Families and themed cafés want a small robot that brings a drink or sweets across the table, as the full-size ones do in restaurants. The product is a cat-faced toy serving robot with a cordless handset. A child steers it forward, back and round on the spot. It speaks, and its face lights up. It carries either a standard drinks can or, on a removable tray, sweets. It runs indoors on flat tables and hard floors, gets sticky, and is handled by children, so nothing may open without a tool except the tray.

The buyer is a toy maker that assembles, decorates and packs in its own halls and commissions its own tooling. It wants quick, repeatable assembly without adjustment. It can call on the usual trade suppliers: die casters, spring and wire shops, plastics moulders and formers, textile and foam cutters, stampers, screw and pin makers, circuit assemblers, rubber pressers, and stockists of motors and fasteners.

| Need | Target or limit |
|---|---|
| Yearly volume | 60,000 sets |
| Robot, overall | at most 250 mm high, 95 x 95 mm in plan |
| Handset, overall | at most 120 x 60 x 25 mm |
| Mass of the set, with cells | at most 400 g |
| Load, standing in the middle | 700 g, as a can or on the tray |
| Can to be carried | 66 mm diameter, 122 mm high |
| Speed with full load, fresh cells | 0.12 to 0.25 m/s |
| Starting and stopping | must not rock or tip with full load |
| Supply | household cells, 6 V in the robot, at most 4 W while driving |
| Handset range | 3 m, from in front or behind |
| Spilt drink kept from the electrics | 10 ml |
| Standard | IEC 62115, electric toys |

**Design reasoning**

**A heavy can on a light robot**

The load is twice the weight of the thing that carries it. If the set weighs about 360 g and the handset takes about 55 g of that, the robot comes to some 300 g, and with 700 g aboard it is 1.0 kg, or 9.9 N. Where that load sits decides the rest.

A flat top above the head would be simplest, but a can there has its middle about 280 mm up. The front would then lift at roughly 0.6 m/s², which leaves little over a gentle start. So I put the load low, in a bay that opens to the rear, with the face leaning over it. The bay floor is 47 mm above the table, and ribs on it carry the can at 49 mm. The can's top then reaches 171 mm and the head ends at 222 mm. Between the bay's front face and the floor's rear lip there are about 68 mm for the 66 mm can.

Two driven wheels and one castor let it turn on the spot. Steered wheels would need a linkage and could not do that. The axle lies 12 mm behind the middle and the castor 43 mm ahead of the axle. I estimate the loaded centre of mass 13 mm ahead of the axle and 125 mm up with the load on the tray, so the castor lifts at 9.81 x 13 / 125 = 1.0 m/s². The controller therefore ramps from rest to 0.2 m/s over 0.4 s, which is 0.5 m/s². Behind the axle a moulded skid stands 0.7 mm off the table and catches the robot after it has rocked about 1.3 degrees.

A fixed glide in front would save the castor. It carries about 3 N, though, and at a friction of 0.3 it would drag 0.9 N, nearly doubling the pull needed. The castor has a 7 mm roller trailing 5 mm behind a 2 mm steel kingpin.

**Drive in 28 mm of height**

Rolling takes perhaps 0.5 N and the ramp 0.5 N. At a 15 mm wheel radius that is 7.5 mN m per wheel. A 130-size brushed motor gives 0.7 mN m at its best efficiency and turns at 12,500 rpm free on 6 V. A 30 mm tyre at 0.2 m/s wants 125 rpm, hence 100:1.

Four AAA cells lie flat in the underside and their pocket ends 16.8 mm up; the bay floor's underside is at 45.2 mm. Motors and gearing have to live between; only the output gears can hang beside the pocket. Three equal spur stages would need about 56 teeth against 12, and at module 0.5 that is a 28 mm wheel before tips and walls. It does not fit. A single-start worm on 20 teeth, then 12:24 and 12:30, gives 100:1 with no wheel over 16 mm.

The price is friction. I expect the train to pass on about 36%, so the wheel gets 0.7 x 100 x 0.36 = 25 mN m, three times the need. At the bridge's limit of 0.75 A the motor gives 2.6 mN m and the wheel about 90. The last mesh then carries 90 / 7.5 = 12 N on teeth 3 mm wide, about 27 MPa at the root, which acetal takes. The worm also holds the robot still, so there is no brake.

Each drive is a lidded acetal case, and the two are mirror images. The compound gears run on pressed 2 mm pins that the lid shuts in. The 2 mm axle turns in moulded bores of case and lid; its 3 mm head is the inner journal and also the stop for the output gear. The wheel's middle overhangs the lid's bearing by 2 mm, so 3.5 N bends the axle by only 7 N mm, about 9 MPa.

AA cells would run longer but weigh about 12 g more each. Four of them would put the set over 400 g.

**Shells that one pull can open**

At 60,000 a year every plastic piece is injection moulded. Covers are ABS, 1.4 to 1.8 mm thick, with at least 0.55 degrees of draft on nearly all deep walls. The tower could be two halves, but their seam would run down the front. Because the bay is open at the rear, one piece can be drawn front to rear, with two slides from below. A black liner then closes the bay, held by six screws sunk in wells.

Base and tower meet at a dark band that keeps them in register. Four 10 mm screws from below pass through the base, the front pair also through lugs of the tower, and end in blind bosses of the bay floor, so one set of screws joins all three. The floor is a pan without holes. Its lip is 3.2 mm high over some 5,000 mm², which holds about 15 ml while no can stands in it, and it passes behind the liner's foot. A can flat on the floor would cover 3,400 mm² of that and leave room for only about 5 ml, so it stands on three ribs 2 mm high, and spilt drink runs under it. A lip of 8 mm would hold enough without ribs, but it would strike the tower's screw bosses as the floor goes in. The lip still stands 1.2 mm above the ribs, and slots in the liner's foot let the liner pass over them.

The tray rests on two ledges of the liner, and two tongues bear up in sockets 16 mm further in. A load of 7 N in the tray's middle acts 16 mm behind the ledges' ends, so the tongues see about 7 N and the ledges 14 N. A spring arm beside each tongue bends 0.5 mm over an 11 mm length to snap in, a strain of 0.9%.

Wheels, gears and castor are acetal, for running without much grease. Tyres are pressed natural rubber. Axles, kingpin and roller pin are cold headed or cut from wire and knurled, so they press in without glue. Cell contacts are stamped from nickel-plated brass, and barbs hold them.

**Face, voice and handset**

The face plate is black polycarbonate that passes infrared, with the eyes, nose, mouth and whiskers cut through. An opal diffuser fills those openings from behind, and seven lamps of 6 mA shine into it.

Radio would work round corners, but infrared needs only a lamp and receivers. One receiver looks out through the face plate. The other looks rearward through a window in the liner, centred 3 mm above the top of a can. The handset has six keys on one silicone mat, two AAA cells, and its lamp in the tip of a stub aerial.

Motors, speaker, slide switch, receivers, plugs and screws are bought. All 34 tapping screws are 2.2 mm, in three lengths. Each motor has its own pair of leads. A ribbon of six climbs between ribs of the tower to the face board, and five leads go on from there to speaker and rear receiver. No wire crosses a moving joint.

**Building and opening it**

The gearboxes are built first and screwed into the base with the main board. The tower, with its face already in, is set on top. Its ribbon is plugged in through the open bay, which is fiddly but needs no long loop. Then come the bay floor, the four screws, the liner, cells, door and tray. For service the same order runs backward: tray and cells come out first, then the liner's screws.

**Against the brief**

- Volume: met; moulding, stamping and heading suit 60,000 sets, or 240 a day: 3 hours of moulding at 40 s a shot.
- Robot size: met, at 222 mm high (limit 250) and 82 x 84 mm over the skid (95 x 95).
- Handset size: met, at 108 x 49 x 22.5 mm over aerial and keys (120 x 60 x 25).
- Mass: by estimate about 360 g, against 400 g; not shown until the pieces are summed from the model.
- Load: 700 g in the middle is met by calculation: 56 N mm on each of the tray's tongues makes 3.5 MPa, and ABS yields near 40. A load pushed well back will sit on the skid.
- Can: met at its foot, with about 2 mm to spare front to back. From 150 mm up the bay's face curves rearward, by some 6 mm at the can's top, so the fit relies on the can's narrowed neck; to be tested, and the liner hollowed further if it touches.
- Speed: met by calculation. The motor needs 7.5 / 36 = 0.21 mN m and slows by 6%, to about 0.19 m/s, within 0.12 to 0.25.
- Starting and stopping: the ramp is half of what lifts the castor; to be tested on a real table.
- Supply: met by estimate. Two motors at about 0.15 A, lamps and voice make 3.1 W at 6 V, under the 4 W.
- Range: to be tested at 3 m, once the light lost in the face plate is worked out.
- Spill: met by calculation, but only at rest on a level table. With a can in place there are 3,400 mm² x 2 mm under it and 1,600 mm² x 3.2 mm round it, or 11.9 ml, less about 0.7 ml for the ribs and the liner's foot, which leaves 11 ml. With 10 ml in it the pan is full to within 1 mm of its lip and can slop over on the move, so the instructions ask for it to be wiped out before the robot drives on. Under way the need is missed: at 0.5 m/s² the drink climbs 35 x 0.5 / 9.81 = 1.8 mm and runs into the base. The pan must get a drain to the outside.
- IEC 62115: to be tested, above all for temperatures. Both battery doors have captive screws, and a jammed motor is cut off after half a second over 0.45 A, with a resettable fuse behind that.
- Opening: met; screws hold every cover, and only the tray comes out without a tool.
- Assembly: nothing needs adjusting; how quick it is has to be timed, above all the ribbon's plug.

I accept some weak spots. With 0.7 mm under the skid and 3 mm under the base, this robot is for hard, flat surfaces, not carpet. The worm wastes most of the motor's work. The rear lid screw's head clears the stretched tyre by only about 0.7 mm, so that corner must be moulded true.

Nothing senses a table's edge, and a loaded robot could drop on a child. I don't accept that. For now pack and instructions name the danger, and call for an adult beside it whenever it drives on a table. The risk remains, as a warning stops no fall. It stays open until edge sensors are added, which must see over 40 mm ahead, the ramp's stopping distance.

design.py (build123d, millimetres) builds the pieces and their assembly, and ends with product, the parts list, where each made piece names the folder of its shop programs. Part 1 of 3:

FILE: design.py
"""Cat-faced toy serving robot with its tray and infrared handset. The face looks toward -y; the robot's left is +x."""

import functools
import math

from build123d import *


# Moulding
WALL = 1.8
DRAFT, LEAST_DRAFT = 0.7, 0.55
SEAM = 0.15  # gap between two covers
BOSS_D = 4.8  # for 2.2 mm tapping screws
PILOT_D = 1.75
CLEAR_D = 2.5
WELL_D = 4.7  # takes a screw's head
WELL_WALL = 1.25
WELL_FLOOR = 1.4
SHORT_SCREW, LONG_SCREW, BODY_SCREW = 6.5, 8, 10
TIP_ROOM = 0.6
POST_CORE_D, POST_CORE = 2.6, 13  # tall bosses are hollow under their screws
GATE_POCKET = 0.6  # room for the stub of a gate

# Face: x across, y up the slope, z out of the face. Outlines are the control points of their right half.
FACE_SLOPE = 43
CHIN_Y, CHIN_Z = -41.3, 188.6
FACE_OUTLINE = [(0, 1), (12, 1.3), (24, 3.2), (34, 6.6), (39.3, 12.3), (40.2, 21), (38.3, 31), (34.8, 40), (31.3, 46.8), (28.8, 50.8), (25.6, 47.4), (21.5, 45.4), (12, 45.4), (0, 45.4)]
PLATE_OUTLINE = [(0, 5.5), (12, 5.7), (24, 7.5), (33.5, 11.5), (36, 19), (34.3, 28), (30.5, 36.5), (22, 40.5), (11, 41.4), (0, 41.4)]
RIM_MARGIN = 1  # white rim round the bezel
BEZEL_T = 1.6
PLATE_T = 1.4
PLATE_GAP = 0.25
LEDGE_DEPTH, LEDGE_W, LEDGE_TAB_W = 2.8, 1.5, 4  # the plate rests on six tabs; between them light reaches the gap round it
EYE, EYE_W = [(21, 34.3), (9, 28), (21.4, 24)], 2.9
WHISKERS, LINE_W = [[(21.4, 19.3), (30.4, 20.3)], [(21.4, 16.3), (30.4, 15.4)]], 1.7
LIP = [(0, 23), (3.6, 20.6), (7, 22.8)]
NOSE, NOSE_D = (0, 23.5), 2.4
TONGUE = [(0, 15.8), (2.4, 17.1), (4.2, 20.4)]
MOUTH_BRIDGE_Y, MOUTH_BRIDGE_T = (18.3, 19.1), 0.8  # two sunk bridges hold the middle of the mouth
FACE_SCREWS = [(-14, 20), (14, 20)]
FACE_BOSS_DEPTH = 6.6
DIFFUSER_DEPTH, DIFFUSER_T = 3, 1.4
DIFFUSER_FOOT_X, DIFFUSER_FOOT_W, DIFFUSER_FOOT_ENDS = 11, 7, (0.6, 45.5)
CUP_FLOOR = 1
FACE_BOARD, FACE_BOARD_Y, THIN_BOARD = (62, 30), 21.5, 1.0
FACE_BOARD_DEPTH = FACE_BOSS_DEPTH + CUP_FLOOR + THIN_BOARD
SIDE_LAMPS, MOUTH_LAMP = [(15, 31), (15, 26), (26, 17.8)], (0, 20)  # behind each stroke of the eyes, the whiskers and the mouth
FRONT_RECEIVER, FRONT_RECEIVER_D = (0, 32), 7.5  # looks through the face plate, whose black dye passes infrared

# Tower. Its sections lie level up to the neck, and then fan out and change into the outline of the face.
TOWER_HALF = 41
TOWER_PLAN = [(0, 0), (12, 0.2), (24, 1.5), (34.5, 3.8), (40.3, 9.5), (40.7, 19), (40.9, 30), (41.15, 42), (41.1, 49.5), (36.5, 65), (29, 69), (20, 73), (10, 73), (0, 73)]
# front y, z, gain in half width, tilt, share of the face's outline, flare toward the rear
TOWER_ROWS = [(-38.3, 22, -1.8, 0, 0, 0), (-39.3, 24.3, -1, 0, 0, 0), (-40.1, 27.5, -0.3, 0, 0, 0), (-40.4, 33, 0, 0, 0, 0), (-40.4, 45, 0, 0, 0, 0),
              (-39.9, 60, -0.1, 0, 0, 0), (-38.4, 85, -0.3, 0, 0, 0), (-37.5, 120, -0.4, 0, 0, 0), (-37.5, 145, -0.4, 0, 0, 0), (-38.2, 165, -0.35, 6, 0, 0),
              (-39.4, 177, -0.25, 11, 0, 1), (-40.1, 183.5, 0.25, 16.5, 0.23, 2.2)]
PANEL_PLAN = [(0, 0), (12, 0.2), (24, 1.8), (33, 4.4), (40, 9.5), (46, 20), (46, 30), (20, 30), (0, 30)]
PANEL_ROWS = [(-37.8, 42), (-37.2, 60), (-36.2, 85), (-35.6, 120), (-35.6, 145), (-36.2, 165), (-37.6, 175), (-40.3, 185), (-46, 196), (-53, 208)]
RECESS_OUTLINE = [(0, 54.3), (12, 54.4), (24, 56.3), (31.5, 60.5), (32.3, 72), (33.3, 92), (34.6, 130), (35, 162), (36, 177), (38.5, 187), (42, 196), (42, 201), (20, 201), (0, 201)]
RECESS_Y, RECESS_SLOPE = -36, 35
CHEEK_Y = -12.5
CHEEK_FOOT = [(1.3, 50.7), (-5, 52.2), (-9.6, 57), (-12, 65), (CHEEK_Y, 76)]
SHELF_X, SHELF_Z, SHELF_TOP = 30.5, 35.6, 37.8  # lugs that hold the tower down
GUIDE_Z, GUIDE_Y, GUIDE_L, GUIDE_T, GUIDE_GAP = (75, 115, 145), -32.55, 8, 1, 4.9  # pairs of ribs that hold the ribbon and keep the liner off it

# Bay liner: edge y, z, tilt, depth of the hollow
BAY_ROWS = [(CHEEK_Y, 40, 0, 18.2), (CHEEK_Y, 100, 0, 18.2), (CHEEK_Y, 150, 0, 18.2), (CHEEK_Y, 168, 0, 13.4), (-12.2, 178, 6, 8.8), (-9.5, 187.5, 25, 4.6),
            (-4, 194, 44, 2.6), (3, 199.5, 54, 1.6), (11, 204.3, 60, 1), (19, 208.3, 64, 0.4), (28, 212.3, 66, 0.2)]
BAY_SECTION = [(0, 1), (10, 1), (22, 0.86), (31, 0.45), (35, 0), (39, 0), (50, 0)]  # x, share of the depth
LINER_T = 1.6
LINER_FOOT, LINER_NOTCH = 48.9, (37, 52.1)  # the liner ends inside the floor's lip, high enough to dip under the head as it goes in
LINER_SCREW_X, LINER_SCREW_Y, LINER_SCREW_Z = 31.5, -22.8, (70, 119, 174)
WINDOW, WINDOW_Z, WINDOW_SEAT_Y = (7, 5), 174, -26.8
RECEIVER = (8, 6, 3)
SOUND_SLOT_W, SOUND_SLOT_Z = 2.2, (200.6, 205.2)
SPEAKER_Y, SPEAKER_Z, SPEAKER_TILT = -4.8, 199.9, 32
SPEAKER_D, SPEAKER_H, SPEAKER_RIM, SPEAKER_RIM_H, SPEAKER_TRAY, SPEAKER_FLOOR, SPEAKER_CUP, SPEAKER_VENT = 28, 5, 2, 0.6, 2.6, 22, 13.5, 2.2

# Tray
TRAY_HALF, TRAY_FRONT, TRAY_BACK, TRAY_BOW, TRAY_CORNERS = 36.4, -30.2, 37, 7.5, (27, 8)
TRAY_Z, TRAY_FLOOR, TRAY_H, TRAY_WALL = 111, 2, 5.5, 1.5
TRAY_TONGUE_X, TRAY_TONGUE_END, TRAY_TONGUE_T, TRAY_PLAY = (24, 31.5), -28.8, 3.6, 0.15
TRAY_LEDGE_X, TRAY_LEDGE_END, TRAY_LEDGE_T, TRAY_SOCKET_WALL = (30, 34), -12.9, 2.8, 1.2  # two ledges that clear the can
# A spring arm beside each tongue snaps behind the socket's outer wall; the tray goes in with 4 N and comes out with 6 N
CATCH_X, CATCH_ROOT, CATCH_Y, CATCH_BARB, CATCH_HOLD, CATCH_LEAD, CATCH_BEND = (32.6, 34), -15.5, -25.9, 0.65, 35, 22, 2.8

# Base: z, half width, front y, back y
UNDERSIDE, RIM_Z, RIM_ROUND = 3, 52, 0.7
BAND_Z, BAND_H, BAND_LIP, BAND_WEB = 22, 2.3, 1.8, 1.2
TOWER_Z = BAND_Z + BAND_H
BASE_ROWS = [(UNDERSIDE, 39.5, -38.8, 39.9), (BAND_Z, 39.8, -39.1, 40.2), (TOWER_Z, 40.1, -39.2, 40.25), (29, 40.85, -39.3, 40.32), (RIM_Z, 41.15, -39.6, 40.6)]
BASE_BOW, BASE_CORNER = 5, 11.5
NOTCH_W, NOTCH_Z = 25, 7.4
SKID_Y, SKID_D, SKID_Z = 39.5, 7, (0.7, 14)
VENT, VENT_D = (18, 28), 2
BAY_FLOOR_Z, BAY_FLOOR_FRONT, BAY_LIP_H, BAY_LIP_T = 47, -34.6, 3.2, 1.2  # the lip runs all round and holds 15 ml of spilt drink
BAY_RIB_X, BAY_RIB_Y, BAY_RIB_W, BAY_RIB_H = (-20, 0, 20), (-25, 31), 1.4, 2  # the can stands on them, and spilt drink runs under it
FRONT_POST, REAR_POST = (33.8, -21), (31, 31.8)

# Cell pockets for IEC R03 (AAA) cells, 10.5 x 44.5 at most; heights count from the outside of the door
CELL_D, CELL_L, CELL_PITCH, CELL_Z = 10.3, 44.3, 10.8, 7
POCKET_L, POCKET_H, POCKET_WALL, POCKET_Y = 49.7, 12.4, 1.4, -20.3
DOOR_T, DOOR_GAP, DOOR_TAB_W, DOOR_TAB_H, DOOR_SCREW_Y = 1.5, 0.2, 7.2, 3.3, 4
DOOR_TONGUE_W, DOOR_TONGUE_X, DOOR_SCREW_X = 5, 17, -CELL_PITCH
# Captive M2 door screws (IEC 62115): the thread is driven once through the door's narrow hole, which then keeps the neck
DOOR_SCREW_D, DOOR_SCREW_L, DOOR_THREAD_L, DOOR_NECK_D, DOOR_HOLE_D, DOOR_GUIDE_D = 2, 8, 3.2, 1.4, 1.7, 2.3
INSERT_D, INSERT_L = 3, 4
INSERT_Z = DOOR_TAB_H - WELL_FLOOR + DOOR_SCREW_L - DOOR_THREAD_L
CONTACT_T, CONTACT_W, CONTACT_BELOW, CONTACT_ABOVE, CONTACT_R = 0.3, 9, 3.6, 5.4, 0.6
CONTACT_PLAY, BARB_H, BARB_Y = 0.1, 0.4, (2.4, 2.8, 4.2)
PIP_D, PIP_H = 2.8, 0.8
TAG_W, TAG_L, TAG_HOLE = 2.6, 4.4, 1.2
TAG_HOLE_Y = CONTACT_ABOVE + TAG_L - TAG_W / 2
SPRING_D, SPRING_WIRE, SPRING_COILS, SPRING_FREE = 5.4, 0.45, 4, 8.5
SPRING_L = POCKET_L - CELL_L - PIP_H - 2 * CONTACT_T

# Drive, left side; the right is its mirror image
MODULE, PRESSURE_ANGLE, BACKLASH, SHIFT = 0.5, 20, 0.05, 0.3  # backlash: taken off each gear's teeth
PINION_TEETH, WORM_WHEEL_TEETH, IDLER_TEETH, OUTPUT_TEETH = 12, 20, 24, 30
WORM_PITCH_D, WORM_L, WORM_GAP = 5, 9, 2
WORM_LEAD = math.pi * MODULE
RATIO = WORM_WHEEL_TEETH * IDLER_TEETH * OUTPUT_TEETH / PINION_TEETH**2
TYRE_D, TYRE_W, TYRE_X, TYRE_BORE = 30, 5.5, 31, 25.4
WHEEL_D, WHEEL_WALL, RIDGE_H, RIDGE_W = 26, 1.4, 0.5, 1.5
AXLE = (12, TYRE_D / 2)
IDLER_ANGLE = 101
IDLER_REACH = MODULE * (PINION_TEETH + OUTPUT_TEETH) / 2
IDLER = (AXLE[0] + IDLER_REACH * math.cos(math.radians(IDLER_ANGLE)), AXLE[1] + IDLER_REACH * math.sin(math.radians(IDLER_ANGLE)))
WORM_WHEEL = (IDLER[0] - MODULE * (PINION_TEETH + IDLER_TEETH) / 2, IDLER[1])
MOTOR_X, MOTOR_Y, MOTOR_Z = 19, -6.5, WORM_WHEEL[1] + (MODULE * WORM_WHEEL_TEETH + WORM_PITCH_D) / 2 + 0.05
MOTOR_D, MOTOR_FLATS, MOTOR_L, MOTOR_CAP, MOTOR_TABS, MOTOR_SHAFT_L, MOTOR_BOSS_D, MOTOR_BOSS_H = 20.1, 15.1, 25, 5, 3, 9, 6.1, 1.6  # 130-size motor
MOTOR_REAR_BOSS_D, MOTOR_REAR_BOSS_H, MOTOR_TAB_X = 10, 2, 0.33 * MOTOR_D
SHAFT_D, RUNNING_D, PRESSED_D = 2, 2.15, 1.94
GEAR_W, COLLAR_D, COLLAR_H, END_PLAY = 3, 3.6, 0.2, 0.15
WORM_WHEEL_X, IDLER_X, OUTPUT_X = MOTOR_X - GEAR_W / 2, 21.4, 25  # inner faces of the three wheels
PIN_X, PIN_L, PIN_CAP_X = 13.6, 16, 30.4
CASE_WALL, LID_X, LID_T, LID_BEARING_X = 1.2, 28.35, 1.4, 31.8
GEAR_ROOM = [(-5.3, 18.5), (13, 18.5), (17, 22), (17, 29), (13, 32.4), (6.5, 33), (6.5, 36.5), (-5.3, 36.5)]
GEAR_ROOM_X, LOBE_R = 15.3, 8.35
LOBE_X = OUTPUT_X - COLLAR_H - END_PLAY
LID_SCREWS = [(-10.5, 19.8), (-1, 39.4), (17, 32.4)]  # their heads lie outside the circle of the stretched tyre
FRONT_LUG, REAR_LUG, LID_LUG, LUG_T, LUG_W = (6.5, -12, 23), (26.5, 25, 13), (34, -12.4, 23), 2, 6.4
LUGS = (FRONT_LUG, REAR_LUG, LID_LUG)
AXLE_X, AXLE_L, AXLE_POINT, HUB_X, HUB_CAP = 23.5, 12.6, 0.3, 32.1, 0.9
AXLE_HEAD, AXLE_BOSS_D = (3, 2.1), 5.2  # the head is the inner journal, and the stop for the output gear
AXLE_SHOULDER = AXLE_X + AXLE_HEAD[1]

# Castor, seen through the notch
CASTOR_Y, CASTOR_TRAIL, CASTOR_TURN = -30.9, 5, 120
ROLLER_D, ROLLER_W, ROLLER_BORE, ROLLER_PIN_D, ROLLER_PIN_L, ROLLER_PIN_POINT = 7, 3.4, 1.7, 1.5, 7, 0.2
CASTOR_ROOF, CASTOR_BOSS_D, CASTOR_BOSS_Z, CASTOR_PLAY = 11, 5.4, 22, 0.3
FORK_HUB, FORK_HUB_Z, FORK_EYE_R, FORK_COLLAR_H = 2.1, (6, 9.3), 2.1, 0.3
KINGPIN_HEAD, KINGPIN_TIP = (3.6, 0.9), 6.8  # a greased steel pin; its bore and the fork's small collar rub on radii far under the trail
KINGPIN_TOP = CASTOR_BOSS_Z + CASTOR_PLAY + KINGPIN_HEAD[1]

# Electrics
SWITCH, SWITCH_EARS, SWITCH_BODY, SWITCH_PLATE_T, SWITCH_LEVER, SWITCH_TRAVEL = (25, -28.5, 11.5), 15, (10.6, 5.7, 5), 0.4, (3, 3, 9), 3
MAIN_BOARD, MAIN_BOARD_T, MAIN_BOARD_Y, MAIN_BOARD_Z = (54, 28), 1.2, 23, 37
MAIN_BOARD_HOLES = [(-19, 1.5), (19, 1.5)]
BOARD_HOLE_D, BOARD_CORNER = 2.4, 1.5
SOCKET_PITCH, SOCKET_DEPTH, SOCKET_H, SOCKET_SETBACK, PLUG_OUT = 2, 6, 5.5, 0.8, 2  # JST PH, side entry
SOCKETS = {"right motor": (-19.2, 2), "head": (-5.8, 6), "supply": (9.6, 2), "left motor": (19.2, 2)}  # x, ways
FACE_SOCKETS = {"head": (0, 6), "liner": (-22.5, 5)}  # on the back of the face board
POWER_WIRE, SIGNAL_WIRE, RIBBON_PITCH, WIRE_BEND = 0.9, 0.7, 0.8, 3.6  # 28 and 30 AWG; bend radius in diameters

# Handset, lying on its back with the aerial toward +y
HANDSET_AT, HANDSET_TURN = (105, 0, 0), -30
HANDSET, HANDSET_CORNER, HANDSET_SPLIT, HANDSET_TOP, HANDSET_LEAN, HANDSET_WALL = (49, 100), 11, 10.5, 19.5, 1.3, 1.6
BEVEL_Z, BEVEL_SLOPE = 16.5, 0.8  # round the edge of the front
PAD, PAD_Y, PAD_TOP, PAD_DRAFT = (43.6, 45.6), 24.4, 21, 25
SURROUND, SURROUND_CORNER, SURROUND_T, SURROUND_GATE = (39, 41), 8, 1.1, (0, 6.5)
ARROWS_Y, ARROWS_R, ARROWS_GAP = 29.2, (4.8, 12.6), 4.4
MODE_KEY, MODE_KEY_AT, KEY_TOP, KEY_PLAY = (9.4, 5), (6.7, 11.8), 22.5, 0.25
AERIAL_X, AERIAL_D, AERIAL_END = -13.5, (9.4, 7.6), 57.5
HANDSET_POCKET_Y, HANDSET_TONGUE_X = -42.5, 5.4
HANDSET_SCREWS = [(x, y) for x in (-17.6, 17.6) for y in (-38, 39.5)]
KEY_BOARD, KEY_BOARD_Y, KEY_BOARD_Z, KEY_BOARD_NOTCH = (42, 36), 26, 13.8, (7, 9)
KEY_BOARD_HOLES = [(-17, -8), (17, -8)]
KEY_SWITCH_R, KEY_SWITCH_H, MAT_Z, MAT_T = 8.6, 1.55, 17.2, 0.9
EMITTER_Y = 52.3
CELL_PADS, EMITTER_PADS = [(13, -15), (-13, -15)], [(-12, 10.5), (-8.4, 10.5)]


def level(z):
    return Plane.XY.offset(z)


def across(y):
    """Sketch plane for x and z; it extrudes toward the front."""
    return Plane.XZ.offset(-y)


def side(x):
    """Sketch plane for y and z; it extrudes toward +x."""
    return Plane.YZ.offset(x)


def tilted(y, z, tilt):
    """A plane that rises toward the rear."""
    return Plane((0, y, z), (1, 0, 0), (0, -math.sin(math.radians(tilt)), math.cos(math.radians(tilt))))


def both(x, *rest):
    return [(-x, *rest), (x, *rest)]


def lean(height, draft=DRAFT):
    return abs(height) * math.tan(math.radians(draft))


def pad(plane, us, vs, height, draft=0, radius=0, mode=Mode.ADD):
    """Feature: a rectangle, extruded. Draft narrows it away from the plane."""
    with BuildSketch(plane) as sketch:
        with Locations((sum(us) / 2, sum(vs) / 2)):
            size = abs(us[1] - us[0]), abs(vs[1] - vs[0])
            RectangleRounded(*size, radius) if radius else Rectangle(*size)
    return extrude(sketch.sketch, height, taper=draft, mode=mode)


def profile(plane, points, height, draft=0, mode=Mode.ADD):
    """Feature: a polygon, extruded."""
    with BuildSketch(plane) as sketch:
        Polygon(*points, align=None)
    face = sketch.sketch.face()
    return extrude(face if face.normal_at().dot(plane.z_dir) > 0 else -face, height, taper=draft, mode=mode)


def rounds(plane, places, d, height, draft=0, mode=Mode.ADD):
    """Feature: bosses or holes of diameter d at the plane. Draft narrows them away from it."""
    axes = [Plane(plane.from_local_coords(place), plane.x_dir, plane.z_dir * math.copysign(1, height)) for place in places]
    far = d / 2 - abs(height) * math.tan(math.radians(draft))
    return add([Solid.make_cone(d / 2, far, abs(height), axis) if draft else Solid.make_cylinder(d / 2, abs(height), axis) for axis in axes], mode=mode)


def turned(points):
    """Feature: a profile of (radius, z), revolved about z."""
    with BuildSketch(Plane.XZ) as section:
        Polygon(*points, align=None)
    revolve(section.sketch, Axis.Z)


def lead_in(plane, places, d, way, size=0.3):
    """Feature: a chamfer at the mouth of holes that run along way."""
    rounds(plane, places, d + 2 * size, math.copysign(size + 0.1, way), 45, Mode.SUBTRACT)


def pilot_holes(plane, places, depth):
    rounds(plane, places, PILOT_D, depth, LEAST_DRAFT, Mode.SUBTRACT)
    lead_in(plane, places, PILOT_D, depth)


def screw_wells(places, bottom, top, root):
    """Feature: hollow posts that sink screws from the outside at bottom to just under top."""
    rounds(level(top), places, WELL_D + 2 * WELL_WALL, root - top, -LEAST_DRAFT)
    rounds(level(top - WELL_FLOOR), places, WELL_D, bottom - top + WELL_FLOOR, -LEAST_DRAFT, Mode.SUBTRACT)
    rounds(level(top), places, CLEAR_D, -WELL_FLOOR, mode=Mode.SUBTRACT)


def screw_bosses(places, top, root, grip):
    """Feature: bosses from root to top, with pilot holes for a screw that enters by grip."""
    rounds(level(top), places, BOSS_D - 0.4, root - top, -DRAFT)
    pilot_holes(level(top), places, math.copysign(grip + TIP_ROOM, root - top))


def eased(rows, last_steps=0, most_steps=4):
    """More rows, on curves that pass through the given ones and never overshoot them."""
    spans = [math.dist(a[:2], b[:2]) for a, b in zip(rows, rows[1:])]
    rates = [[(v - u) / h for u, v in zip(a, b)] for a, b, h in zip(rows, rows[1:], spans)]
    slopes = [rates[0], *([2 * p * q / (p + q) if p * q > 0 else 0 for p, q in zip(a, b)] for a, b in zip(rates, rates[1:])), rates[-1]]
    out = []
    for k, h in enumerate(spans):
        steps = last_steps if last_steps and k == len(spans) - 1 else min(max(round(h / 5), 2), most_steps)
        for t in (i / steps for i in range(steps)):
            out.append(tuple((1 + 2 * t) * (1 - t) ** 2 * a + t * (1 - t) ** 2 * h * p + t * t * (3 - 2 * t) * b + t * t * (t - 1) * h * q
                             for a, b, p, q in zip(rows[k], rows[k + 1], slopes[k], slopes[k + 1])))
    return out + [rows[-1]]


def inset_points(half, inset, stretch=1):
    """A half outline moved inward; stretch moves it further along y than along x."""
    ring = [Vector(-half[1][0], half[1][1]), *map(Vector, half), Vector(-half[-2][0], half[-2][1])]
    out = []
    for a, b, c in zip(ring, ring[1:], ring[2:]):
        way = ((b - a).normalized() + (c - b).normalized()).normalized()
        shift = inset / math.sqrt(way.dot((b - a).normalized()))
        out.append((b.X - way.Y * shift, b.Y + way.X * shift * stretch))
    return out


def curve(points, plane):
    spans = len(points) - 3
    return Edge.make_bspline([plane.from_local_coords(p) for p in points], [0, 0, 0, *range(spans + 1), spans, spans, spans], 3)


def outline(half, inset=0, plane=Plane.XY, stretch=1, joint=5):
    """A smooth closed outline from the control points of its right half: two splines, which meet at the point 'joint' and at its mirror image."""
    right = [Vector(point) for point in inset_points(half, inset, stretch)]
    left = [Vector(-point.X, point.Y) for point in right]
    edges = []
    for p in (left[joint + 1:0:-1] + right[:joint + 2], right[joint - 1:-1] + left[:joint - 2:-1]):
        edges.append(curve([(p[0] + p[1] * 4 + p[2]) / 6, (p[1] * 2 + p[2]) / 3, *p[2:-2], (p[-2] * 2 + p[-3]) / 3, (p[-1] + p[-2] * 4 + p[-3]) / 6], plane))
    return Wire(edges)


FACE = tilted(CHIN_Y, CHIN_Z, FACE_SLOPE)
RIM_OUTLINE = inset_points(FACE_OUTLINE, -RIM_MARGIN)
RIM_STRETCH = 1 / math.cos(math.radians(FACE_SLOPE))
SPEAKER_SEAT = tilted(SPEAKER_Y, SPEAKER_Z, SPEAKER_TILT)


@functools.cache
def tower_body(inset):
    """The tower before its panel is sunk and its bay is opened, inset from the skin."""
    chin = FACE.from_local_coords((0, 0, -BEZEL_T))
    sections = []
    side_start, back = TOWER_PLAN[5][1], TOWER_PLAN[-1][1]
    rearward = [max(s - side_start, 0) / (back - side_start) for _, s in TOWER_PLAN]
    for y, z, gain, tilt, share, flare in eased([*TOWER_ROWS, (chin.Y, chin.Z, 0, FACE_SLOPE, 1, 0)], 8):
        half = [((1 - share) * x * (1 + gain / TOWER_HALF) + share * u + flare * rear * (x > 0), (1 - share) * s + share * v)
                for (x, s), (u, v), rear in zip(TOWER_PLAN, RIM_OUTLINE, rearward)]
        sections.append(outline(half, inset, tilted(y, z, tilt), 1 + (RIM_STRETCH - 1) * tilt / FACE_SLOPE))
    return Solid.make_loft(sections)


@functools.cache
def tower_skin(inset):
    """The tower with its sunk front panel."""
    grow = inset / math.cos(math.radians(RECESS_SLOPE))
    frame = Solid.make_loft([outline(RECESS_OUTLINE, math.tan(math.radians(RECESS_SLOPE)) * depth - grow, across(RECESS_Y + depth), joint=11) for depth in (-7, 9)], ruled=True)
    panel = Solid.make_loft([outline(PANEL_PLAN, inset, tilted(y, z, 0)) for y, z in eased(PANEL_ROWS)])
    return tower_body(inset).cut(frame.cut(panel)).solid()


@functools.cache
def behind_cheeks(ahead=0):
    """All that lies behind the tower's rear edge."""
    edge = [(y - ahead, z) for y, z in [*CHEEK_FOOT, *(row[:2] for row in eased(BAY_ROWS) if row[1] > 85)]]
    with BuildPart() as behind:
        with BuildSketch(Plane.YZ):
            with BuildLine():
                Spline(*edge)
                Polyline(edge[-1], (90, 235), (90, 0), (-1.3 - ahead, 0), edge[0])
            make_face()
        extrude(amount=90, both=True)
    return behind.part


@functools.cache
def bay_body(start, end):
    """A layer along the bay's face, from start to end, measured into the liner."""
    sections = []
    for y, z, tilt, depth in eased(BAY_ROWS, most_steps=12):
        half = [(x, -share * depth) for x, share in BAY_SECTION]
        steep = 1 + 0.2 * math.sin(math.pi * (1 - depth / BAY_ROWS[0][3]))
        halves = [inset_points([*half, (2 * half[-1][0], 0), (0, 9)], -max(into, -1), steep)[:-2] for into in (start, end)]
        a, b = (curve([(way * x, s - min(into + 1, 0)) for way, points in ((-1, half[:0:-1]), (1, half)) for x, s in points], tilted(y, z, -tilt)) for half, into in zip(halves, (start, end)))
        sections.append(Wire([a, Edge.make_line(a @ 1, b @ 1), b, Edge.make_line(b @ 0, a @ 0)]))
    return Solid.make_loft(sections)


def base_plan(z, half, front, back, inset=0):
    """A level section of the base: bowed in front, with round corners."""
    with BuildSketch(level(z)) as plan:
        x, corner = half - inset, front + inset + BASE_BOW * ((half - inset) / half) ** 2
        with BuildLine():
            ThreePointArc((-x, corner), (0, front + inset), (x, corner))
            Polyline((x, corner), (x, back - inset), (-x, back - inset), (-x, corner))
        make_face()
        fillet(plan.vertices(), BASE_CORNER - inset)
    return plan.sketch.face()


def base_body(inset):
    rows = [(BASE_ROWS[0][0] + inset, *BASE_ROWS[0][1:]), *BASE_ROWS[1:]]
    return Solid.make_loft([base_plan(*row, inset).outer_wire() for row in rows], ruled=True)


def cell_places(count):
    return [((count - 1) / 2 - k) * CELL_PITCH for k in range(count)]


def cell_pocket(count, y0, z0, tongue_x, screw_x):
    """Feature: a pocket for AAA cells, open below, with slots for the contacts and seats for its door."""
    half, y1, roof = count * CELL_PITCH / 2, y0 + POCKET_L, z0 + POCKET_H
    screw = [(screw_x, y1 + DOOR_SCREW_Y)]
    tab, tab_end = DOOR_TAB_W / 2 + DOOR_GAP, y1 + DOOR_SCREW_Y + DOOR_TAB_W / 2 + DOOR_GAP
    pad(level(roof + POCKET_WALL), (-half - POCKET_WALL, half + POCKET_WALL), (y0 - POCKET_WALL, y1 + POCKET_WALL), 1 - POCKET_H - POCKET_WALL, -LEAST_DRAFT)
    pad(level(z0 + 1), (screw_x - tab - POCKET_WALL, screw_x + tab + POCKET_WALL), (y1, tab_end + POCKET_WALL), DOOR_TAB_H + POCKET_WALL - 1)
    boss_top = z0 + INSERT_Z + INSERT_L
    rounds(level(boss_top), screw, 2 * INSERT_D, z0 + DOOR_TAB_H - boss_top, -DRAFT)
    pad(level(boss_top), (screw_x - 2.4, screw_x + 2.4), (y1 + 0.5, y1 + DOOR_SCREW_Y - 1), z0 + DOOR_TAB_H - boss_top, -DRAFT)
    pad(level(roof), (-half, half), (y0, y1), -POCKET_H - 1, -LEAST_DRAFT, mode=Mode.SUBTRACT)
    pad(level(z0), (screw_x - tab, screw_x + tab), (y1 - 5, tab_end), DOOR_TAB_H, radius=tab - 0.3, mode=Mode.SUBTRACT)
    rounds(level(boss_top), screw, INSERT_D, -INSERT_L, mode=Mode.SUBTRACT)  # the insert goes in from inside, so the screw draws it against the step
    rounds(level(z0 + DOOR_TAB_H), screw, DOOR_GUIDE_D, INSERT_Z - DOOR_TAB_H, mode=Mode.SUBTRACT)
    lead_in(level(boss_top), screw, INSERT_D, -1, 0.2)
    lead_in(level(z0 + DOOR_TAB_H), screw, DOOR_GUIDE_D, 1)
    for x in (-tongue_x, tongue_x):
        pad(level(z0), (x - DOOR_TONGUE_W / 2 - 0.3, x + DOOR_TONGUE_W / 2 + 0.3), (y0 - POCKET_WALL - 0.35, y0 + 0.5), CELL_Z - CONTACT_BELOW, mode=Mode.SUBTRACT)
    stem = (CELL_PITCH - CONTACT_W) / 2
    for wall, way, first in ((y0, 1, 0), (y1, -1, 1)):  # T-shaped ribs between the contacts; the door rests on their ends
        for x in sorted({-half, half, *(-half + k * CELL_PITCH for k in range(first, count, 2))}):
            foot = z0 + (DOOR_TAB_H if way < 0 and abs(x - screw_x) < tab else DOOR_T)
            for wide, near in ((stem, -0.5), (2 * stem, CONTACT_T)):
                pad(level(roof), (max(x - wide, -half - 0.5), min(x + wide, half + 0.5)), (wall + way * near, wall + way * 1.55), foot - roof, LEAST_DRAFT)
    for x in (cell_places(count)[0], cell_places(count)[-1]):
        pad(level(roof), (x - TAG_W / 2 - 0.3, x + TAG_W / 2 + 0.3), (y1 - 1.1, y1), POCKET_WALL, mode=Mode.SUBTRACT)


def cell_door(count, tongue_x, screw_x):
    """The door of a cell pocket. Its origin lies on the outside, under the pocket's front wall."""
    half, screw = count * CELL_PITCH / 2 + 0.1 - DOOR_GAP, [(screw_x, POCKET_L + DOOR_SCREW_Y)]
    toe, heel = WALL + 0.1, -POCKET_WALL - 0.05
    with BuildPart() as door:
        profile(side(-half), [(0.7, 0), (POCKET_L - DOOR_GAP, 0), (POCKET_L - DOOR_GAP, DOOR_T), (0.1, DOOR_T), (0.1, 0.9)], 2 * half)
        pad(level(0), (screw_x - DOOR_TAB_W / 2, screw_x + DOOR_TAB_W / 2), (POCKET_L - 1, screw[0][1]), DOOR_T)
        rounds(level(0), screw, DOOR_TAB_W, DOOR_TAB_H)
        rounds(level(0), screw, WELL_D, DOOR_TAB_H - WELL_FLOOR, mode=Mode.SUBTRACT)
        rounds(level(0), screw, DOOR_HOLE_D, DOOR_TAB_H, mode=Mode.SUBTRACT)
        for x in (-tongue_x, tongue_x):
            profile(side(x - DOOR_TONGUE_W / 2), [(heel + 0.5, 0), (1, 0), (1, DOOR_T), (-0.2, DOOR_T), (-0.2, toe + 1.2), (heel - 2.2, toe + 1.2), (heel - 2.2, toe + 0.2), (heel - 1.6, toe), (heel, toe), (heel, 0.8)], DOOR_TONGUE_W)
    return door.part


def dowel(d, length, point):
    with BuildPart() as pin:
        Cylinder(d / 2, length, align=(Align.CENTER, Align.CENTER, Align.MIN))
        chamfer(pin.edges().filter_by(GeomType.CIRCLE), point)
    return pin.part


def headed_pin(head, length):
    """A steel pin whose head stands on z = 0."""
    r, head_r, head_h = SHAFT_D / 2, head[0] / 2, head[1]
    with BuildPart() as pin:
        turned([(0, 0), (head_r - 0.2, 0), (head_r, 0.2), (head_r, head_h), (r, head_h), (r, length - AXLE_POINT), (r - AXLE_POINT, length), (0, length)])
    return pin.part


def gear_outline(teeth, shift):
    """Involute teeth, the first on +x."""
    angle, pitch_r = math.radians(PRESSURE_ANGLE), MODULE * teeth / 2
    base_r, root_r, tip_r = pitch_r * math.cos(angle), pitch_r - MODULE * (1.25 - shift), pitch_r + MODULE * (1 + shift)
    involute = lambda r: math.tan(a := math.acos(min(base_r / r, 1))) - a
    half_tooth = lambda r: (MODULE * (math.pi / 2 + 2 * shift * math.tan(angle)) - BACKLASH) / (2 * pitch_r) + involute(pitch_r) - involute(r)
    radii = [root_r + (tip_r - root_r) * k / 6 for k in range(7)]
    at = lambda r, a: (r * math.cos(a), r * math.sin(a))
    edges = []
    for k in range(teeth):
        middle, step = 2 * math.pi * k / teeth, 2 * math.pi / teeth
        rising, falling = ([at(r, middle + way * half_tooth(r)) for r in radii] for way in (-1, 1))
        edges += [Edge.make_spline(rising), Edge.make_three_point_arc(rising[-1], at(tip_r, middle), falling[-1]), Edge.make_spline(falling[::-1]),
                  Edge.make_three_point_arc(falling[0], at(root_r, middle + step / 2), at(root_r, middle + step - half_tooth(root_r)))]
    return Face(Wire(edges))


# Tower and head

LINER_SCREWS = [place for z in LINER_SCREW_Z for place in both(LINER_SCREW_X, z)]
LINER_BOSS_Y = LINER_SCREW_Y - WELL_FLOOR
TRAY_SOCKET_X, TRAY_SOCKET_L = (TRAY_TONGUE_X[0] - TRAY_PLAY, CATCH_X[1] + TRAY_PLAY), TRAY_LEDGE_END - TRAY_TONGUE_END
CATCH_ROOM = [(TRAY_TONGUE_X[1], TRAY_TONGUE_END - 1), (TRAY_TONGUE_X[1], TRAY_TONGUE_END), (CATCH_X[1], CATCH_Y), (TOWER_HALF, CATCH_Y), (TOWER_HALF, TRAY_TONGUE_END - 1)]


def make_tower_shell():
    with BuildPart() as fittings:
        rounds(across(LINER_BOSS_Y), LINER_SCREWS, BOSS_D - 0.4, 14, -DRAFT)
        for x, y in both(*FRONT_POST):
            pad(across(y + 4), (math.copysign(SHELF_X, x), math.copysign(45, x)), (SHELF_Z, SHELF_TOP), 25, -LEAST_DRAFT)
        for z in GUIDE_Z:
            for way in (-1, 1):
                pad(across(GUIDE_Y), (way * GUIDE_GAP / 2, way * (GUIDE_GAP / 2 + GUIDE_T)), (z - GUIDE_L / 2, z + GUIDE_L / 2), 5, -LEAST_DRAFT)
        add(tower_skin(WALL / 2), mode=Mode.INTERSECT)
    with BuildPart() as shell:
        add(tower_skin(0))
        add(tower_skin(WALL), mode=Mode.SUBTRACT)
        add(behind_cheeks(), mode=Mode.SUBTRACT)
        split(bisect_by=level(TOWER_Z))
        add(fittings.part)
        pilot_holes(across(LINER_BOSS_Y), LINER_SCREWS, SHORT_SCREW - WELL_FLOOR + TIP_ROOM)
        for z, way in ((SHELF_Z, -1), (SHELF_TOP, 1)):  # level seats round the screw holes
            rounds(level(z), both(*FRONT_POST), WELL_D + 2 * WELL_WALL + 0.3, way, mode=Mode.SUBTRACT)
        rounds(level(SHELF_Z), both(*FRONT_POST), CLEAR_D, SHELF_TOP - SHELF_Z, mode=Mode.SUBTRACT)
    return shell.part


def make_bay_liner():
    socket_x = [[way * x for x in TRAY_SOCKET_X] for way in (-1, 1)]
    socket_z = (TRAY_Z + lean(TRAY_SOCKET_L, LEAST_DRAFT), TRAY_Z + TRAY_TONGUE_T + TRAY_PLAY)
    grown = lambda pair, by: (min(pair) - by, max(pair) + by)
    seat_x, seat_z = grown((0, 0), RECEIVER[0] / 2 + 0.1), grown((WINDOW_Z, WINDOW_Z), RECEIVER[1] / 2 + 0.1)
    swept = lambda d, gain: Solid.make_loft([Wire.make_circle(d / 2, SPEAKER_SEAT), Wire.make_circle(d / 2 + gain, SPEAKER_SEAT).moved(Pos(0, 16, 0))], ruled=True)
    with BuildPart() as fittings:
        rounds(across(LINER_BOSS_Y), LINER_SCREWS, WELL_D + 2 * WELL_WALL, -10.5, -DRAFT)
        for xs in socket_x:
            pad(across(TRAY_TONGUE_END), grown(xs, TRAY_SOCKET_WALL), grown(socket_z, LINER_T), -TRAY_SOCKET_L, -DRAFT)
        for way in (-1, 1):  # the outer walls end short, for the tray's catches
            profile(level(TRAY_Z - 2), [(way * x, y) for x, y in CATCH_ROOM], TRAY_TONGUE_T + 3.9, mode=Mode.SUBTRACT)
        pad(across(WINDOW_SEAT_Y - 2), grown(seat_x, 1.2), grown(seat_z, 1.2), -12, -DRAFT)
        add(swept(SPEAKER_D + 0.6, 0.4))
        add(swept(SPEAKER_D - 2 * SPEAKER_RIM, -0.4), mode=Mode.SUBTRACT)
        add(bay_body(-14, LINER_T / 2), mode=Mode.SUBTRACT)
    with BuildPart() as ledges:  # the tray rests on them, and its tongues bear up in the sockets
        for way in (-1, 1):
            pad(across(TRAY_LEDGE_END), [way * x for x in TRAY_LEDGE_X], (TRAY_Z - TRAY_LEDGE_T, TRAY_Z + 1), TRAY_SOCKET_L - 4, -LEAST_DRAFT, 0.6)
        add(bay_body(-14, LINER_T / 2), mode=Mode.INTERSECT)
    with BuildPart() as liner:
        add(bay_body(0, LINER_T))
        split(bisect_by=level(LINER_FOOT))
        add(tower_body(WALL + SEAM), mode=Mode.INTERSECT)
        for way in (-1, 1):
            pad(level(LINER_NOTCH[1]), (way * LINER_NOTCH[0], way * TOWER_HALF), (BAY_FLOOR_FRONT, 0), BAY_FLOOR_Z - LINER_NOTCH[1], mode=Mode.SUBTRACT)
        for x in BAY_RIB_X:  # slots that pass over the floor's ribs as the liner goes in
            pad(level(BAY_FLOOR_Z), (x - BAY_RIB_W, x + BAY_RIB_W), (BAY_FLOOR_FRONT, CHEEK_Y), LINER_FOOT + BAY_RIB_H - BAY_FLOOR_Z, mode=Mode.SUBTRACT)
        add(fittings.part)
        add(ledges.part)
        rounds(across(LINER_SCREW_Y), LINER_SCREWS, WELL_D, -14, -DRAFT, Mode.SUBTRACT)
        rounds(across(LINER_SCREW_Y), LINER_SCREWS, CLEAR_D, WELL_FLOOR, mode=Mode.SUBTRACT)
        for xs in socket_x:
            pad(across(TRAY_TONGUE_END), xs, socket_z, -TRAY_SOCKET_L - 1, -LEAST_DRAFT, mode=Mode.SUBTRACT)
        pad(across(WINDOW_SEAT_Y), seat_x, seat_z, 3, mode=Mode.SUBTRACT)
        pad(across(WINDOW_SEAT_Y - 0.6), (-7, 0), seat_z, 2, mode=Mode.SUBTRACT)  # way out for the receiver's legs
        pad(across(WINDOW_SEAT_Y), grown((0, 0), WINDOW[0] / 2), grown((WINDOW_Z, WINDOW_Z), WINDOW[1] / 2), -12, -DRAFT, mode=Mode.SUBTRACT)
        pad(across(-3), grown((0, 0), SOUND_SLOT_W / 2), SOUND_SLOT_Z, -20, -LEAST_DRAFT, 0.9, Mode.SUBTRACT)
    return liner.part


def make_ear_bezel():
    with BuildPart() as tabs:
        for x in (-DIFFUSER_FOOT_X, DIFFUSER_FOOT_X):
            pad(level(-LEDGE_DEPTH), (x - LEDGE_TAB_W / 2, x + LEDGE_TAB_W / 2), DIFFUSER_FOOT_ENDS, LEDGE_DEPTH - PLATE_T)
        pad(level(-LEDGE_DEPTH), (-TOWER_HALF, TOWER_HALF), (FACE_BOARD_Y - LEDGE_TAB_W / 2, FACE_BOARD_Y + LEDGE_TAB_W / 2), LEDGE_DEPTH - PLATE_T)
        extrude(Face(outline(PLATE_OUTLINE, -2 * PLATE_GAP, level(-LEDGE_DEPTH - 1))), LEDGE_DEPTH + 1, dir=(0, 0, 1), mode=Mode.INTERSECT)
        extrude(Face(outline(PLATE_OUTLINE, LEDGE_W, level(-LEDGE_DEPTH - 1))), LEDGE_DEPTH + 1, dir=(0, 0, 1), mode=Mode.SUBTRACT)
    with BuildPart() as bezel:
        extrude(Face(outline(FACE_OUTLINE, 0, level(-BEZEL_T))), BEZEL_T, dir=(0, 0, 1))
        fillet(bezel.edges().group_by(Axis.Z)[-1], 0.7)
        extrude(Face(outline(RIM_OUTLINE, WALL + 0.2, level(-LEDGE_DEPTH), RIM_STRETCH)), LEDGE_DEPTH - BEZEL_T, dir=(0, 0, 1))  # lip that enters the head's rim
        extrude(Face(outline(PLATE_OUTLINE, -PLATE_GAP, level(-LEDGE_DEPTH - 1))), LEDGE_DEPTH + 2, dir=(0, 0, 1), mode=Mode.SUBTRACT)
        add(tabs.part)
    return bezel.part


def face_windows(shrink):
    """Eyes, whiskers, nose and mouth: the openings that the lamps shine through."""
    with BuildSketch() as windows:
        for way in (-1, 1):
            sided = lambda points: [(way * x, y) for x, y in points]
            for line, width in ((EYE[:2], EYE_W), (EYE[1:], EYE_W), (TONGUE[1:], LINE_W), *((whisker, LINE_W) for whisker in WHISKERS)):
                a, b = map(Vector, sided(line))
                SlotCenterPoint((a + b) / 2, b, width - 2 * shrink)
            SlotArc(Edge.make_three_point_arc(*sided(LIP)), LINE_W - 2 * shrink)
        left, right = both(*TONGUE[1])
        SlotArc(Edge.make_three_point_arc(left, TONGUE[0], right), LINE_W - 2 * shrink)
        with Locations(NOSE):
            Circle(NOSE_D / 2 - shrink)
    return windows.sketch


def make_face_plate():
    with BuildPart() as plate:
        extrude(Face(outline(PLATE_OUTLINE, PLATE_GAP, level(-PLATE_T))), PLATE_T, dir=(0, 0, 1))
        extrude(face_windows(0), PLATE_T, dir=(0, 0, -1), mode=Mode.SUBTRACT)
        pad(level(-PLATE_T), (-LIP[-1][0], LIP[-1][0]), MOUTH_BRIDGE_Y, MOUTH_BRIDGE_T)
        screw_bosses(FACE_SCREWS, -FACE_BOSS_DEPTH, -PLATE_T, SHORT_SCREW - THIN_BOARD - CUP_FLOOR)
    return plate.part


def make_diffuser():
    """Opal PC. It reaches under the gap round the face plate, and its raised lines fill the windows."""
    underside = -DIFFUSER_DEPTH - DIFFUSER_T
    with BuildPart() as diffuser:
        for x in (-DIFFUSER_FOOT_X, DIFFUSER_FOOT_X):  # four feet bear inside the head's rim and hold the face on
            pad(level(underside), (x - DIFFUSER_FOOT_W / 2, x + DIFFUSER_FOOT_W / 2), DIFFUSER_FOOT_ENDS, DIFFUSER_T)
        add(FACE.to_local_coords(tower_body(WALL)), mode=Mode.INTERSECT)
        extrude(Face(outline(PLATE_OUTLINE, -3 * PLATE_GAP, level(underside))), DIFFUSER_T, dir=(0, 0, 1))
        extrude(face_windows(0.15).moved(Pos(0, 0, -DIFFUSER_DEPTH)), DIFFUSER_DEPTH - 0.1, dir=(0, 0, 1))
        pad(level(0), (-LIP[-1][0], LIP[-1][0]), (MOUTH_BRIDGE_Y[0] - 0.15, MOUTH_BRIDGE_Y[1] + 0.15), -PLATE_T - 0.15, mode=Mode.SUBTRACT)
        rounds(level(underside), [FRONT_RECEIVER], FRONT_RECEIVER_D, DIFFUSER_T, mode=Mode.SUBTRACT)
        rounds(level(underside), FACE_SCREWS, WELL_D + 2 * WELL_WALL, -FACE_BOSS_DEPTH - CUP_FLOOR - underside, 1)
        rounds(level(-FACE_BOSS_DEPTH), FACE_SCREWS, WELL_D, FACE_BOSS_DEPTH - DIFFUSER_DEPTH, -1, Mode.SUBTRACT)
        rounds(level(-FACE_BOSS_DEPTH), FACE_SCREWS, CLEAR_D, -CUP_FLOOR, mode=Mode.SUBTRACT)
    return diffuser.part


def make_face_board():
    with BuildPart() as board:
        with BuildSketch():
            RectangleRounded(*FACE_BOARD, BOARD_CORNER)
            with Locations(*[(x, y - FACE_BOARD_Y) for x, y in FACE_SCREWS]):
                Circle(BOARD_HOLE_D / 2, mode=Mode.SUBTRACT)
        extrude(amount=THIN_BOARD)
    return board.part


def make_tray():
    with BuildSketch() as plan:
        left, right = both(TRAY_HALF, TRAY_FRONT + TRAY_BOW)
        with BuildLine():
            ThreePointArc(left, (0, TRAY_FRONT), right)
            Polyline(right, *both(-TRAY_HALF, TRAY_BACK), left)
        make_face()
        for end, radius in zip((0, -1), TRAY_CORNERS):
            fillet(plan.vertices().group_by(Axis.Y)[end], radius)
    hollow = offset(plan.sketch, -TRAY_WALL).moved(Pos(0, 0, TRAY_H))
    (inner, outer), run = CATCH_X, lambda angle: CATCH_BARB / math.tan(math.radians(angle))
    foot = CATCH_Y + TRAY_PLAY
    crest, tip = foot - run(CATCH_HOLD), foot - run(CATCH_HOLD) - 0.3 - run(CATCH_LEAD)
    catch = [(inner, TRAY_LEDGE_END + 2), (outer, TRAY_LEDGE_END + 2), (outer, foot), (outer + CATCH_BARB, crest), (outer + CATCH_BARB, crest - 0.3), (outer, tip), (inner, tip)]
    nose = [(TRAY_FRONT - 1, 0), (TRAY_FRONT - 1, lean(TRAY_LEDGE_END - TRAY_FRONT + 1, LEAST_DRAFT))]
    with BuildPart() as tray:
        extrude(plan.sketch, TRAY_H, taper=1)
        for way in (-1, 1):
            pad(level(0), [way * x for x in TRAY_TONGUE_X], (TRAY_TONGUE_END, CHEEK_Y), TRAY_TONGUE_T, DRAFT, 1)
            profile(level(0), [(way * x, y) for x, y in catch[::-way]], TRAY_TONGUE_T, LEAST_DRAFT)
        profile(side(-TRAY_HALF), [(TRAY_LEDGE_END, 0), *nose], 2 * TRAY_HALF, mode=Mode.SUBTRACT)  # it lies level on the sockets' drafted floors
        extrude(-hollow.face(), TRAY_H - TRAY_FLOOR, taper=3, mode=Mode.SUBTRACT)
    return tray.part


# Base

POCKET_TOP = UNDERSIDE + POCKET_H + POCKET_WALL
CASTOR_ROOM_Y = (BASE_ROWS[0][2] + WALL, POCKET_Y - POCKET_WALL - 0.1)
BODY_POSTS = both(*FRONT_POST) + both(*REAR_POST)
BOARD_POSTS = [(x, MAIN_BOARD_Y + y) for x, y in MAIN_BOARD_HOLES]
SWITCH_SCREWS = [(SWITCH[0] + way * SWITCH_EARS / 2, SWITCH[1]) for way in (-1, 1)]
SEAM_LINE = [(-0.02, BAND_Z), (1.6, RIM_Z + 1)]  # where the base's rear wall meets the tower; it leans 3 degrees for the mould


def make_base():
    floor = UNDERSIDE + WALL
    with BuildPart() as inside:  # what runs into the outer wall
        pad(level(floor - 1), (-NOTCH_W / 2 - POCKET_WALL, NOTCH_W / 2 + POCKET_WALL), (-45, POCKET_Y - 0.5), CASTOR_ROOF + WALL - floor + 1, DRAFT)
        for x, y in both(*FRONT_POST):
            pad(level(floor - 1), (x, math.copysign(45, x)), (y - 2.6, y + 2.6), BAND_Z - floor + 1, LEAST_DRAFT)
        add(base_body(WALL / 2), mode=Mode.INTERSECT)
    with BuildPart() as skid:
        rounds(level(SKID_Z[0]), [(0, SKID_Y)], SKID_D, SKID_Z[1] - SKID_Z[0], DRAFT)
        fillet(skid.edges().group_by(Axis.Z)[-1], SKID_D / 2 - 0.5)
        fillet(skid.edges().group_by(Axis.Z)[0], 1.2)
    with BuildPart() as base:
        add(base_body(0))
        fillet(base.edges().group_by(Axis.Z)[0], 1.5)
        fillet(base.edges().group_by(Axis.Z)[-1], RIM_ROUND)
        add(base_body(WALL), mode=Mode.SUBTRACT)
        profile(side(-50), [*SEAM_LINE, (-50, RIM_Z + 1), (-50, BAND_Z)], 100, mode=Mode.SUBTRACT)
        add(inside.part)
        # castor room, open to the front through the notch
        pad(level(UNDERSIDE), (-NOTCH_W / 2, NOTCH_W / 2), CASTOR_ROOM_Y, CASTOR_ROOF - UNDERSIDE, DRAFT, mode=Mode.SUBTRACT)
        pad(level(UNDERSIDE), (-NOTCH_W / 2, NOTCH_W / 2), (-45, CASTOR_Y), NOTCH_Z - UNDERSIDE, DRAFT, mode=Mode.SUBTRACT)
        rounds(level(CASTOR_ROOF), [(0, CASTOR_Y)], CASTOR_BOSS_D, CASTOR_BOSS_Z - CASTOR_ROOF, DRAFT)
        rounds(level(CASTOR_ROOF), [(0, CASTOR_Y)], RUNNING_D, CASTOR_BOSS_Z - CASTOR_ROOF, mode=Mode.SUBTRACT)
        lead_in(level(CASTOR_BOSS_Z), [(0, CASTOR_Y)], RUNNING_D, -1)
        # anti-tip skid, cored from below
        add(skid.part)
        rounds(level(SKID_Z[0]), [(0, SKID_Y)], 3, SKID_Z[1] - SKID_Z[0] - 2.4, 1, Mode.SUBTRACT)
        rounds(across(45), [VENT], VENT_D, 9, mode=Mode.SUBTRACT)
        cell_pocket(4, POCKET_Y, UNDERSIDE, DOOR_TONGUE_X, DOOR_SCREW_X)
        screw_wells(BODY_POSTS, UNDERSIDE, SHELF_Z, floor - 0.5)
        # seats of the gearboxes, and openings for the wheels
        screw_bosses(both(*FRONT_LUG[:2]), FRONT_LUG[2], POCKET_TOP - 0.5, SHORT_SCREW - LUG_T)
        screw_bosses(both(*REAR_LUG[:2]), REAR_LUG[2], floor - 0.5, REAR_LUG[2] - floor - TIP_ROOM)
        screw_bosses(both(*LID_LUG[:2]), LID_LUG[2], floor - 0.5, SHORT_SCREW - LUG_T)
        rounds(level(UNDERSIDE), both(*LID_LUG[:2]), POST_CORE_D, POST_CORE, DRAFT, Mode.SUBTRACT)
        for way in (-1, 1):
            pad(level(UNDERSIDE), (way * (TYRE_X - 0.8), way * (TYRE_X + TYRE_W + 0.8)), (AXLE[0] - 12.5, AXLE[0] + 12.5), WALL, radius=1, mode=Mode.SUBTRACT)
        # board posts, cored from the cell pocket
        screw_bosses(BOARD_POSTS, MAIN_BOARD_Z, POCKET_TOP - 0.5, SHORT_SCREW - MAIN_BOARD_T)
        rounds(level(UNDERSIDE + POCKET_H), BOARD_POSTS, POST_CORE_D, POST_CORE, DRAFT, Mode.SUBTRACT)
        # power switch
        screw_bosses(SWITCH_SCREWS, SWITCH[2], floor - 0.5, SHORT_SCREW - SWITCH_PLATE_T)
        slot = (SWITCH_LEVER[0] + SWITCH_TRAVEL + 1) / 2, (SWITCH_LEVER[1] + 1) / 2
        pad(level(UNDERSIDE), (SWITCH[0] - slot[0], SWITCH[0] + slot[0]), (SWITCH[1] - slot[1], SWITCH[1] + slot[1]), WALL, radius=0.6, mode=Mode.SUBTRACT)
    return base.part

def make_band():
    row = BASE_ROWS[1][1:]
    web_in = WALL + 0.25 + BAND_WEB
    with BuildPart() as band:
        extrude(base_plan(BAND_Z - BAND_LIP, *row, WALL + 0.25), BAND_H + 2 * BAND_LIP, dir=(0, 0, 1))  # web inside both shells
        extrude(base_plan(BAND_Z, *row, 0.1), BAND_H, dir=(0, 0, 1))
        extrude(base_plan(BAND_Z - BAND_LIP, *row, web_in), BAND_H + 2 * BAND_LIP, dir=(0, 0, 1), mode=Mode.SUBTRACT)
        split(bisect_by=across(-GATE_POCKET))
        for way in (-1, 1):  # the web is left out at the corners, and the band goes round the posts and past the tyres
            for z in (BAND_Z - BAND_LIP, TOWER_Z):
                pad(level(z), (way * 27, way * 45), (-45, FRONT_POST[1] + 7), BAND_LIP, mode=Mode.SUBTRACT)
            pad(level(BAND_Z), (way * 30, way * (row[0] - WALL - 0.2)), (FRONT_POST[1] - 4, FRONT_POST[1] + 4), BAND_H, mode=Mode.SUBTRACT)
            pad(level(BAND_Z - BAND_LIP), (way * 30, way * (row[0] - WALL)), (AXLE[0] - TYRE_D / 2 - 0.5, 0), BAND_H + 2 * BAND_LIP, mode=Mode.SUBTRACT)
        pad(level(TOWER_Z - GATE_POCKET), (-6, 6), (row[1] + 0.7, CASTOR_Y), GATE_POCKET + BAND_LIP, mode=Mode.SUBTRACT)  # under the tower's gate
    return band.part


def make_bay_floor():
    """A shallow pan. Its lip passes behind the liner, so what runs down the bay stays in it."""
    underside, gap = BAY_FLOOR_Z - WALL, WALL + SEAM
    half, front, back = BASE_ROWS[-1][1] - 0.1, BAY_FLOOR_FRONT - gap, BASE_ROWS[-1][3] - 0.1
    narrow = half - 0.7  # between the tower's cheeks
    with BuildPart() as floor:
        extrude(base_plan(underside, half, front, back, gap), WALL + BAY_LIP_H, dir=(0, 0, 1), taper=DRAFT)
        split(bisect_by=across(SEAM_LINE[1][0]), keep=Keep.BOTTOM)
        extrude(base_plan(underside, narrow, front, back - 0.2, gap), WALL + BAY_LIP_H, dir=(0, 0, 1), taper=DRAFT)
        extrude(base_plan(BAY_FLOOR_Z + BAY_LIP_H, narrow, front, back, gap + BAY_LIP_T), BAY_LIP_H, dir=(0, 0, -1), taper=DRAFT, mode=Mode.SUBTRACT)
        for x in BAY_RIB_X:
            pad(level(BAY_FLOOR_Z), (x - BAY_RIB_W / 2, x + BAY_RIB_W / 2), BAY_RIB_Y, BAY_RIB_H, DRAFT)
        for post, seat in ((FRONT_POST, SHELF_TOP), (REAR_POST, SHELF_Z)):
            screw_bosses(both(*post), seat, underside, SHELF_Z - WELL_FLOOR + BODY_SCREW - seat)
    return floor.part


def make_battery_door():
    return cell_door(4, DOOR_TONGUE_X, DOOR_SCREW_X)


def contact_outline(pips, tagged):
    """Corners of a cell contact, with their radii. A barb on each edge bites into the ribs of the pocket."""
    half, tag = max(pips) + CONTACT_W / 2 - CONTACT_PLAY, TAG_W / 2
    barb = [(half + out, y, CONTACT_T) for out, y in zip((0, BARB_H, 0), BARB_Y)]
    right = [(half, -CONTACT_BELOW, CONTACT_R), *barb, (half, CONTACT_ABOVE, CONTACT_R)]
    if tagged:
        right += [(tag, CONTACT_ABOVE, CONTACT_T), (tag, CONTACT_ABOVE + TAG_L, CONTACT_R)]
    return right + [(-x, y, r) for x, y, r in right[::-1]]


def contact_plate(pips, tagged):
    """A cell contact: x across, y toward the pocket's roof, the pips toward +z."""
    corners = contact_outline(pips, tagged)
    with BuildPart() as contact:
        with BuildSketch() as blank:
            Polygon(*[corner[:2] for corner in corners], align=None)
            for x, y, radius in corners:
                fillet(blank.vertices().sort_by_distance((x, y, 0))[0], radius)
            if tagged:
                with Locations((0, TAG_HOLE_Y)):
                    Circle(TAG_HOLE / 2, mode=Mode.SUBTRACT)
        extrude(amount=CONTACT_T)
        places = [(x, 0) for x in pips]
        rounds(level(CONTACT_T), places, PIP_D + 2 * PIP_H, PIP_H, 45)
        rounds(level(0), places, PIP_D + 2 * PIP_H, PIP_H, 45, Mode.SUBTRACT)
    return contact.part


def make_bridge_contact():
    return contact_plate(cell_places(2), False)


def make_end_contact():
    return contact_plate([0], True)


def make_cell_spring():
    with BuildPart() as spring:
        with BuildSketch():
            Circle(SPRING_D / 2)
            Circle(SPRING_D / 2 - SPRING_WIRE, mode=Mode.SUBTRACT)
        extrude(amount=SPRING_L)
    return spring.part


def fork_slot(depth, mode):
    """Feature: the room for the roller, under and behind the fork's hub."""
    cheek, end = ROLLER_W / 2 + 0.15, CASTOR_TRAIL + ROLLER_D / 2
    for z, start in zip(FORK_HUB_Z, (-FORK_HUB - 1, FORK_HUB)):
        pad(level(z), (-cheek, cheek), (start, end), -depth, -DRAFT, mode=mode)


def make_castor_fork():
    """The origin lies on the floor under the kingpin; the roller trails toward +y."""
    half, top, (low, knee) = ROLLER_PIN_L / 2 + 0.1, CASTOR_ROOF - FORK_COLLAR_H, FORK_HUB_Z
    eye = Vector(CASTOR_TRAIL, ROLLER_D / 2)
    upper, end, lower = (eye + Vector(FORK_EYE_R, 0).rotate(Axis.Z, angle) for angle in (45, -45, -125))
    with BuildPart() as fork:
        with BuildSketch(Plane.YZ) as shape:
            with BuildLine():
                Polyline(lower, (-FORK_HUB, low), (-FORK_HUB, top), (FORK_HUB, top), (FORK_HUB, knee), upper)
                ThreePointArc(upper, end, lower)
            make_face()
        extrude(shape.sketch, half, both=True, taper=DRAFT)
        fork_slot(knee, Mode.SUBTRACT)
        rounds(side(-half), [tuple(eye)[:2]], ROLLER_PIN_D - 0.05, 2 * half, mode=Mode.SUBTRACT)
        rounds(level(knee), [(0, 0)], COLLAR_D, CASTOR_ROOF - knee)
        rounds(level(CASTOR_ROOF), [(0, 0)], PRESSED_D, KINGPIN_TIP - CASTOR_ROOF, mode=Mode.SUBTRACT)  # blind: the kingpin's end is the stop
        lead_in(level(CASTOR_ROOF), [(0, 0)], PRESSED_D, -1, 0.2)
    return fork.part


def make_kingpin():
    """Knurled where it sits in the fork."""
    return headed_pin(KINGPIN_HEAD, KINGPIN_TOP - KINGPIN_TIP)


def make_castor_roller():
    with BuildPart() as roller:
        Cylinder(ROLLER_D / 2, ROLLER_W)
        fillet(roller.edges().filter_by(GeomType.CIRCLE), 1.2)
        Hole(ROLLER_BORE / 2)
    return roller.part


def make_roller_pin():
    """Knurled at the end that goes in last."""
    return dowel(ROLLER_PIN_D, ROLLER_PIN_L, ROLLER_PIN_POINT)
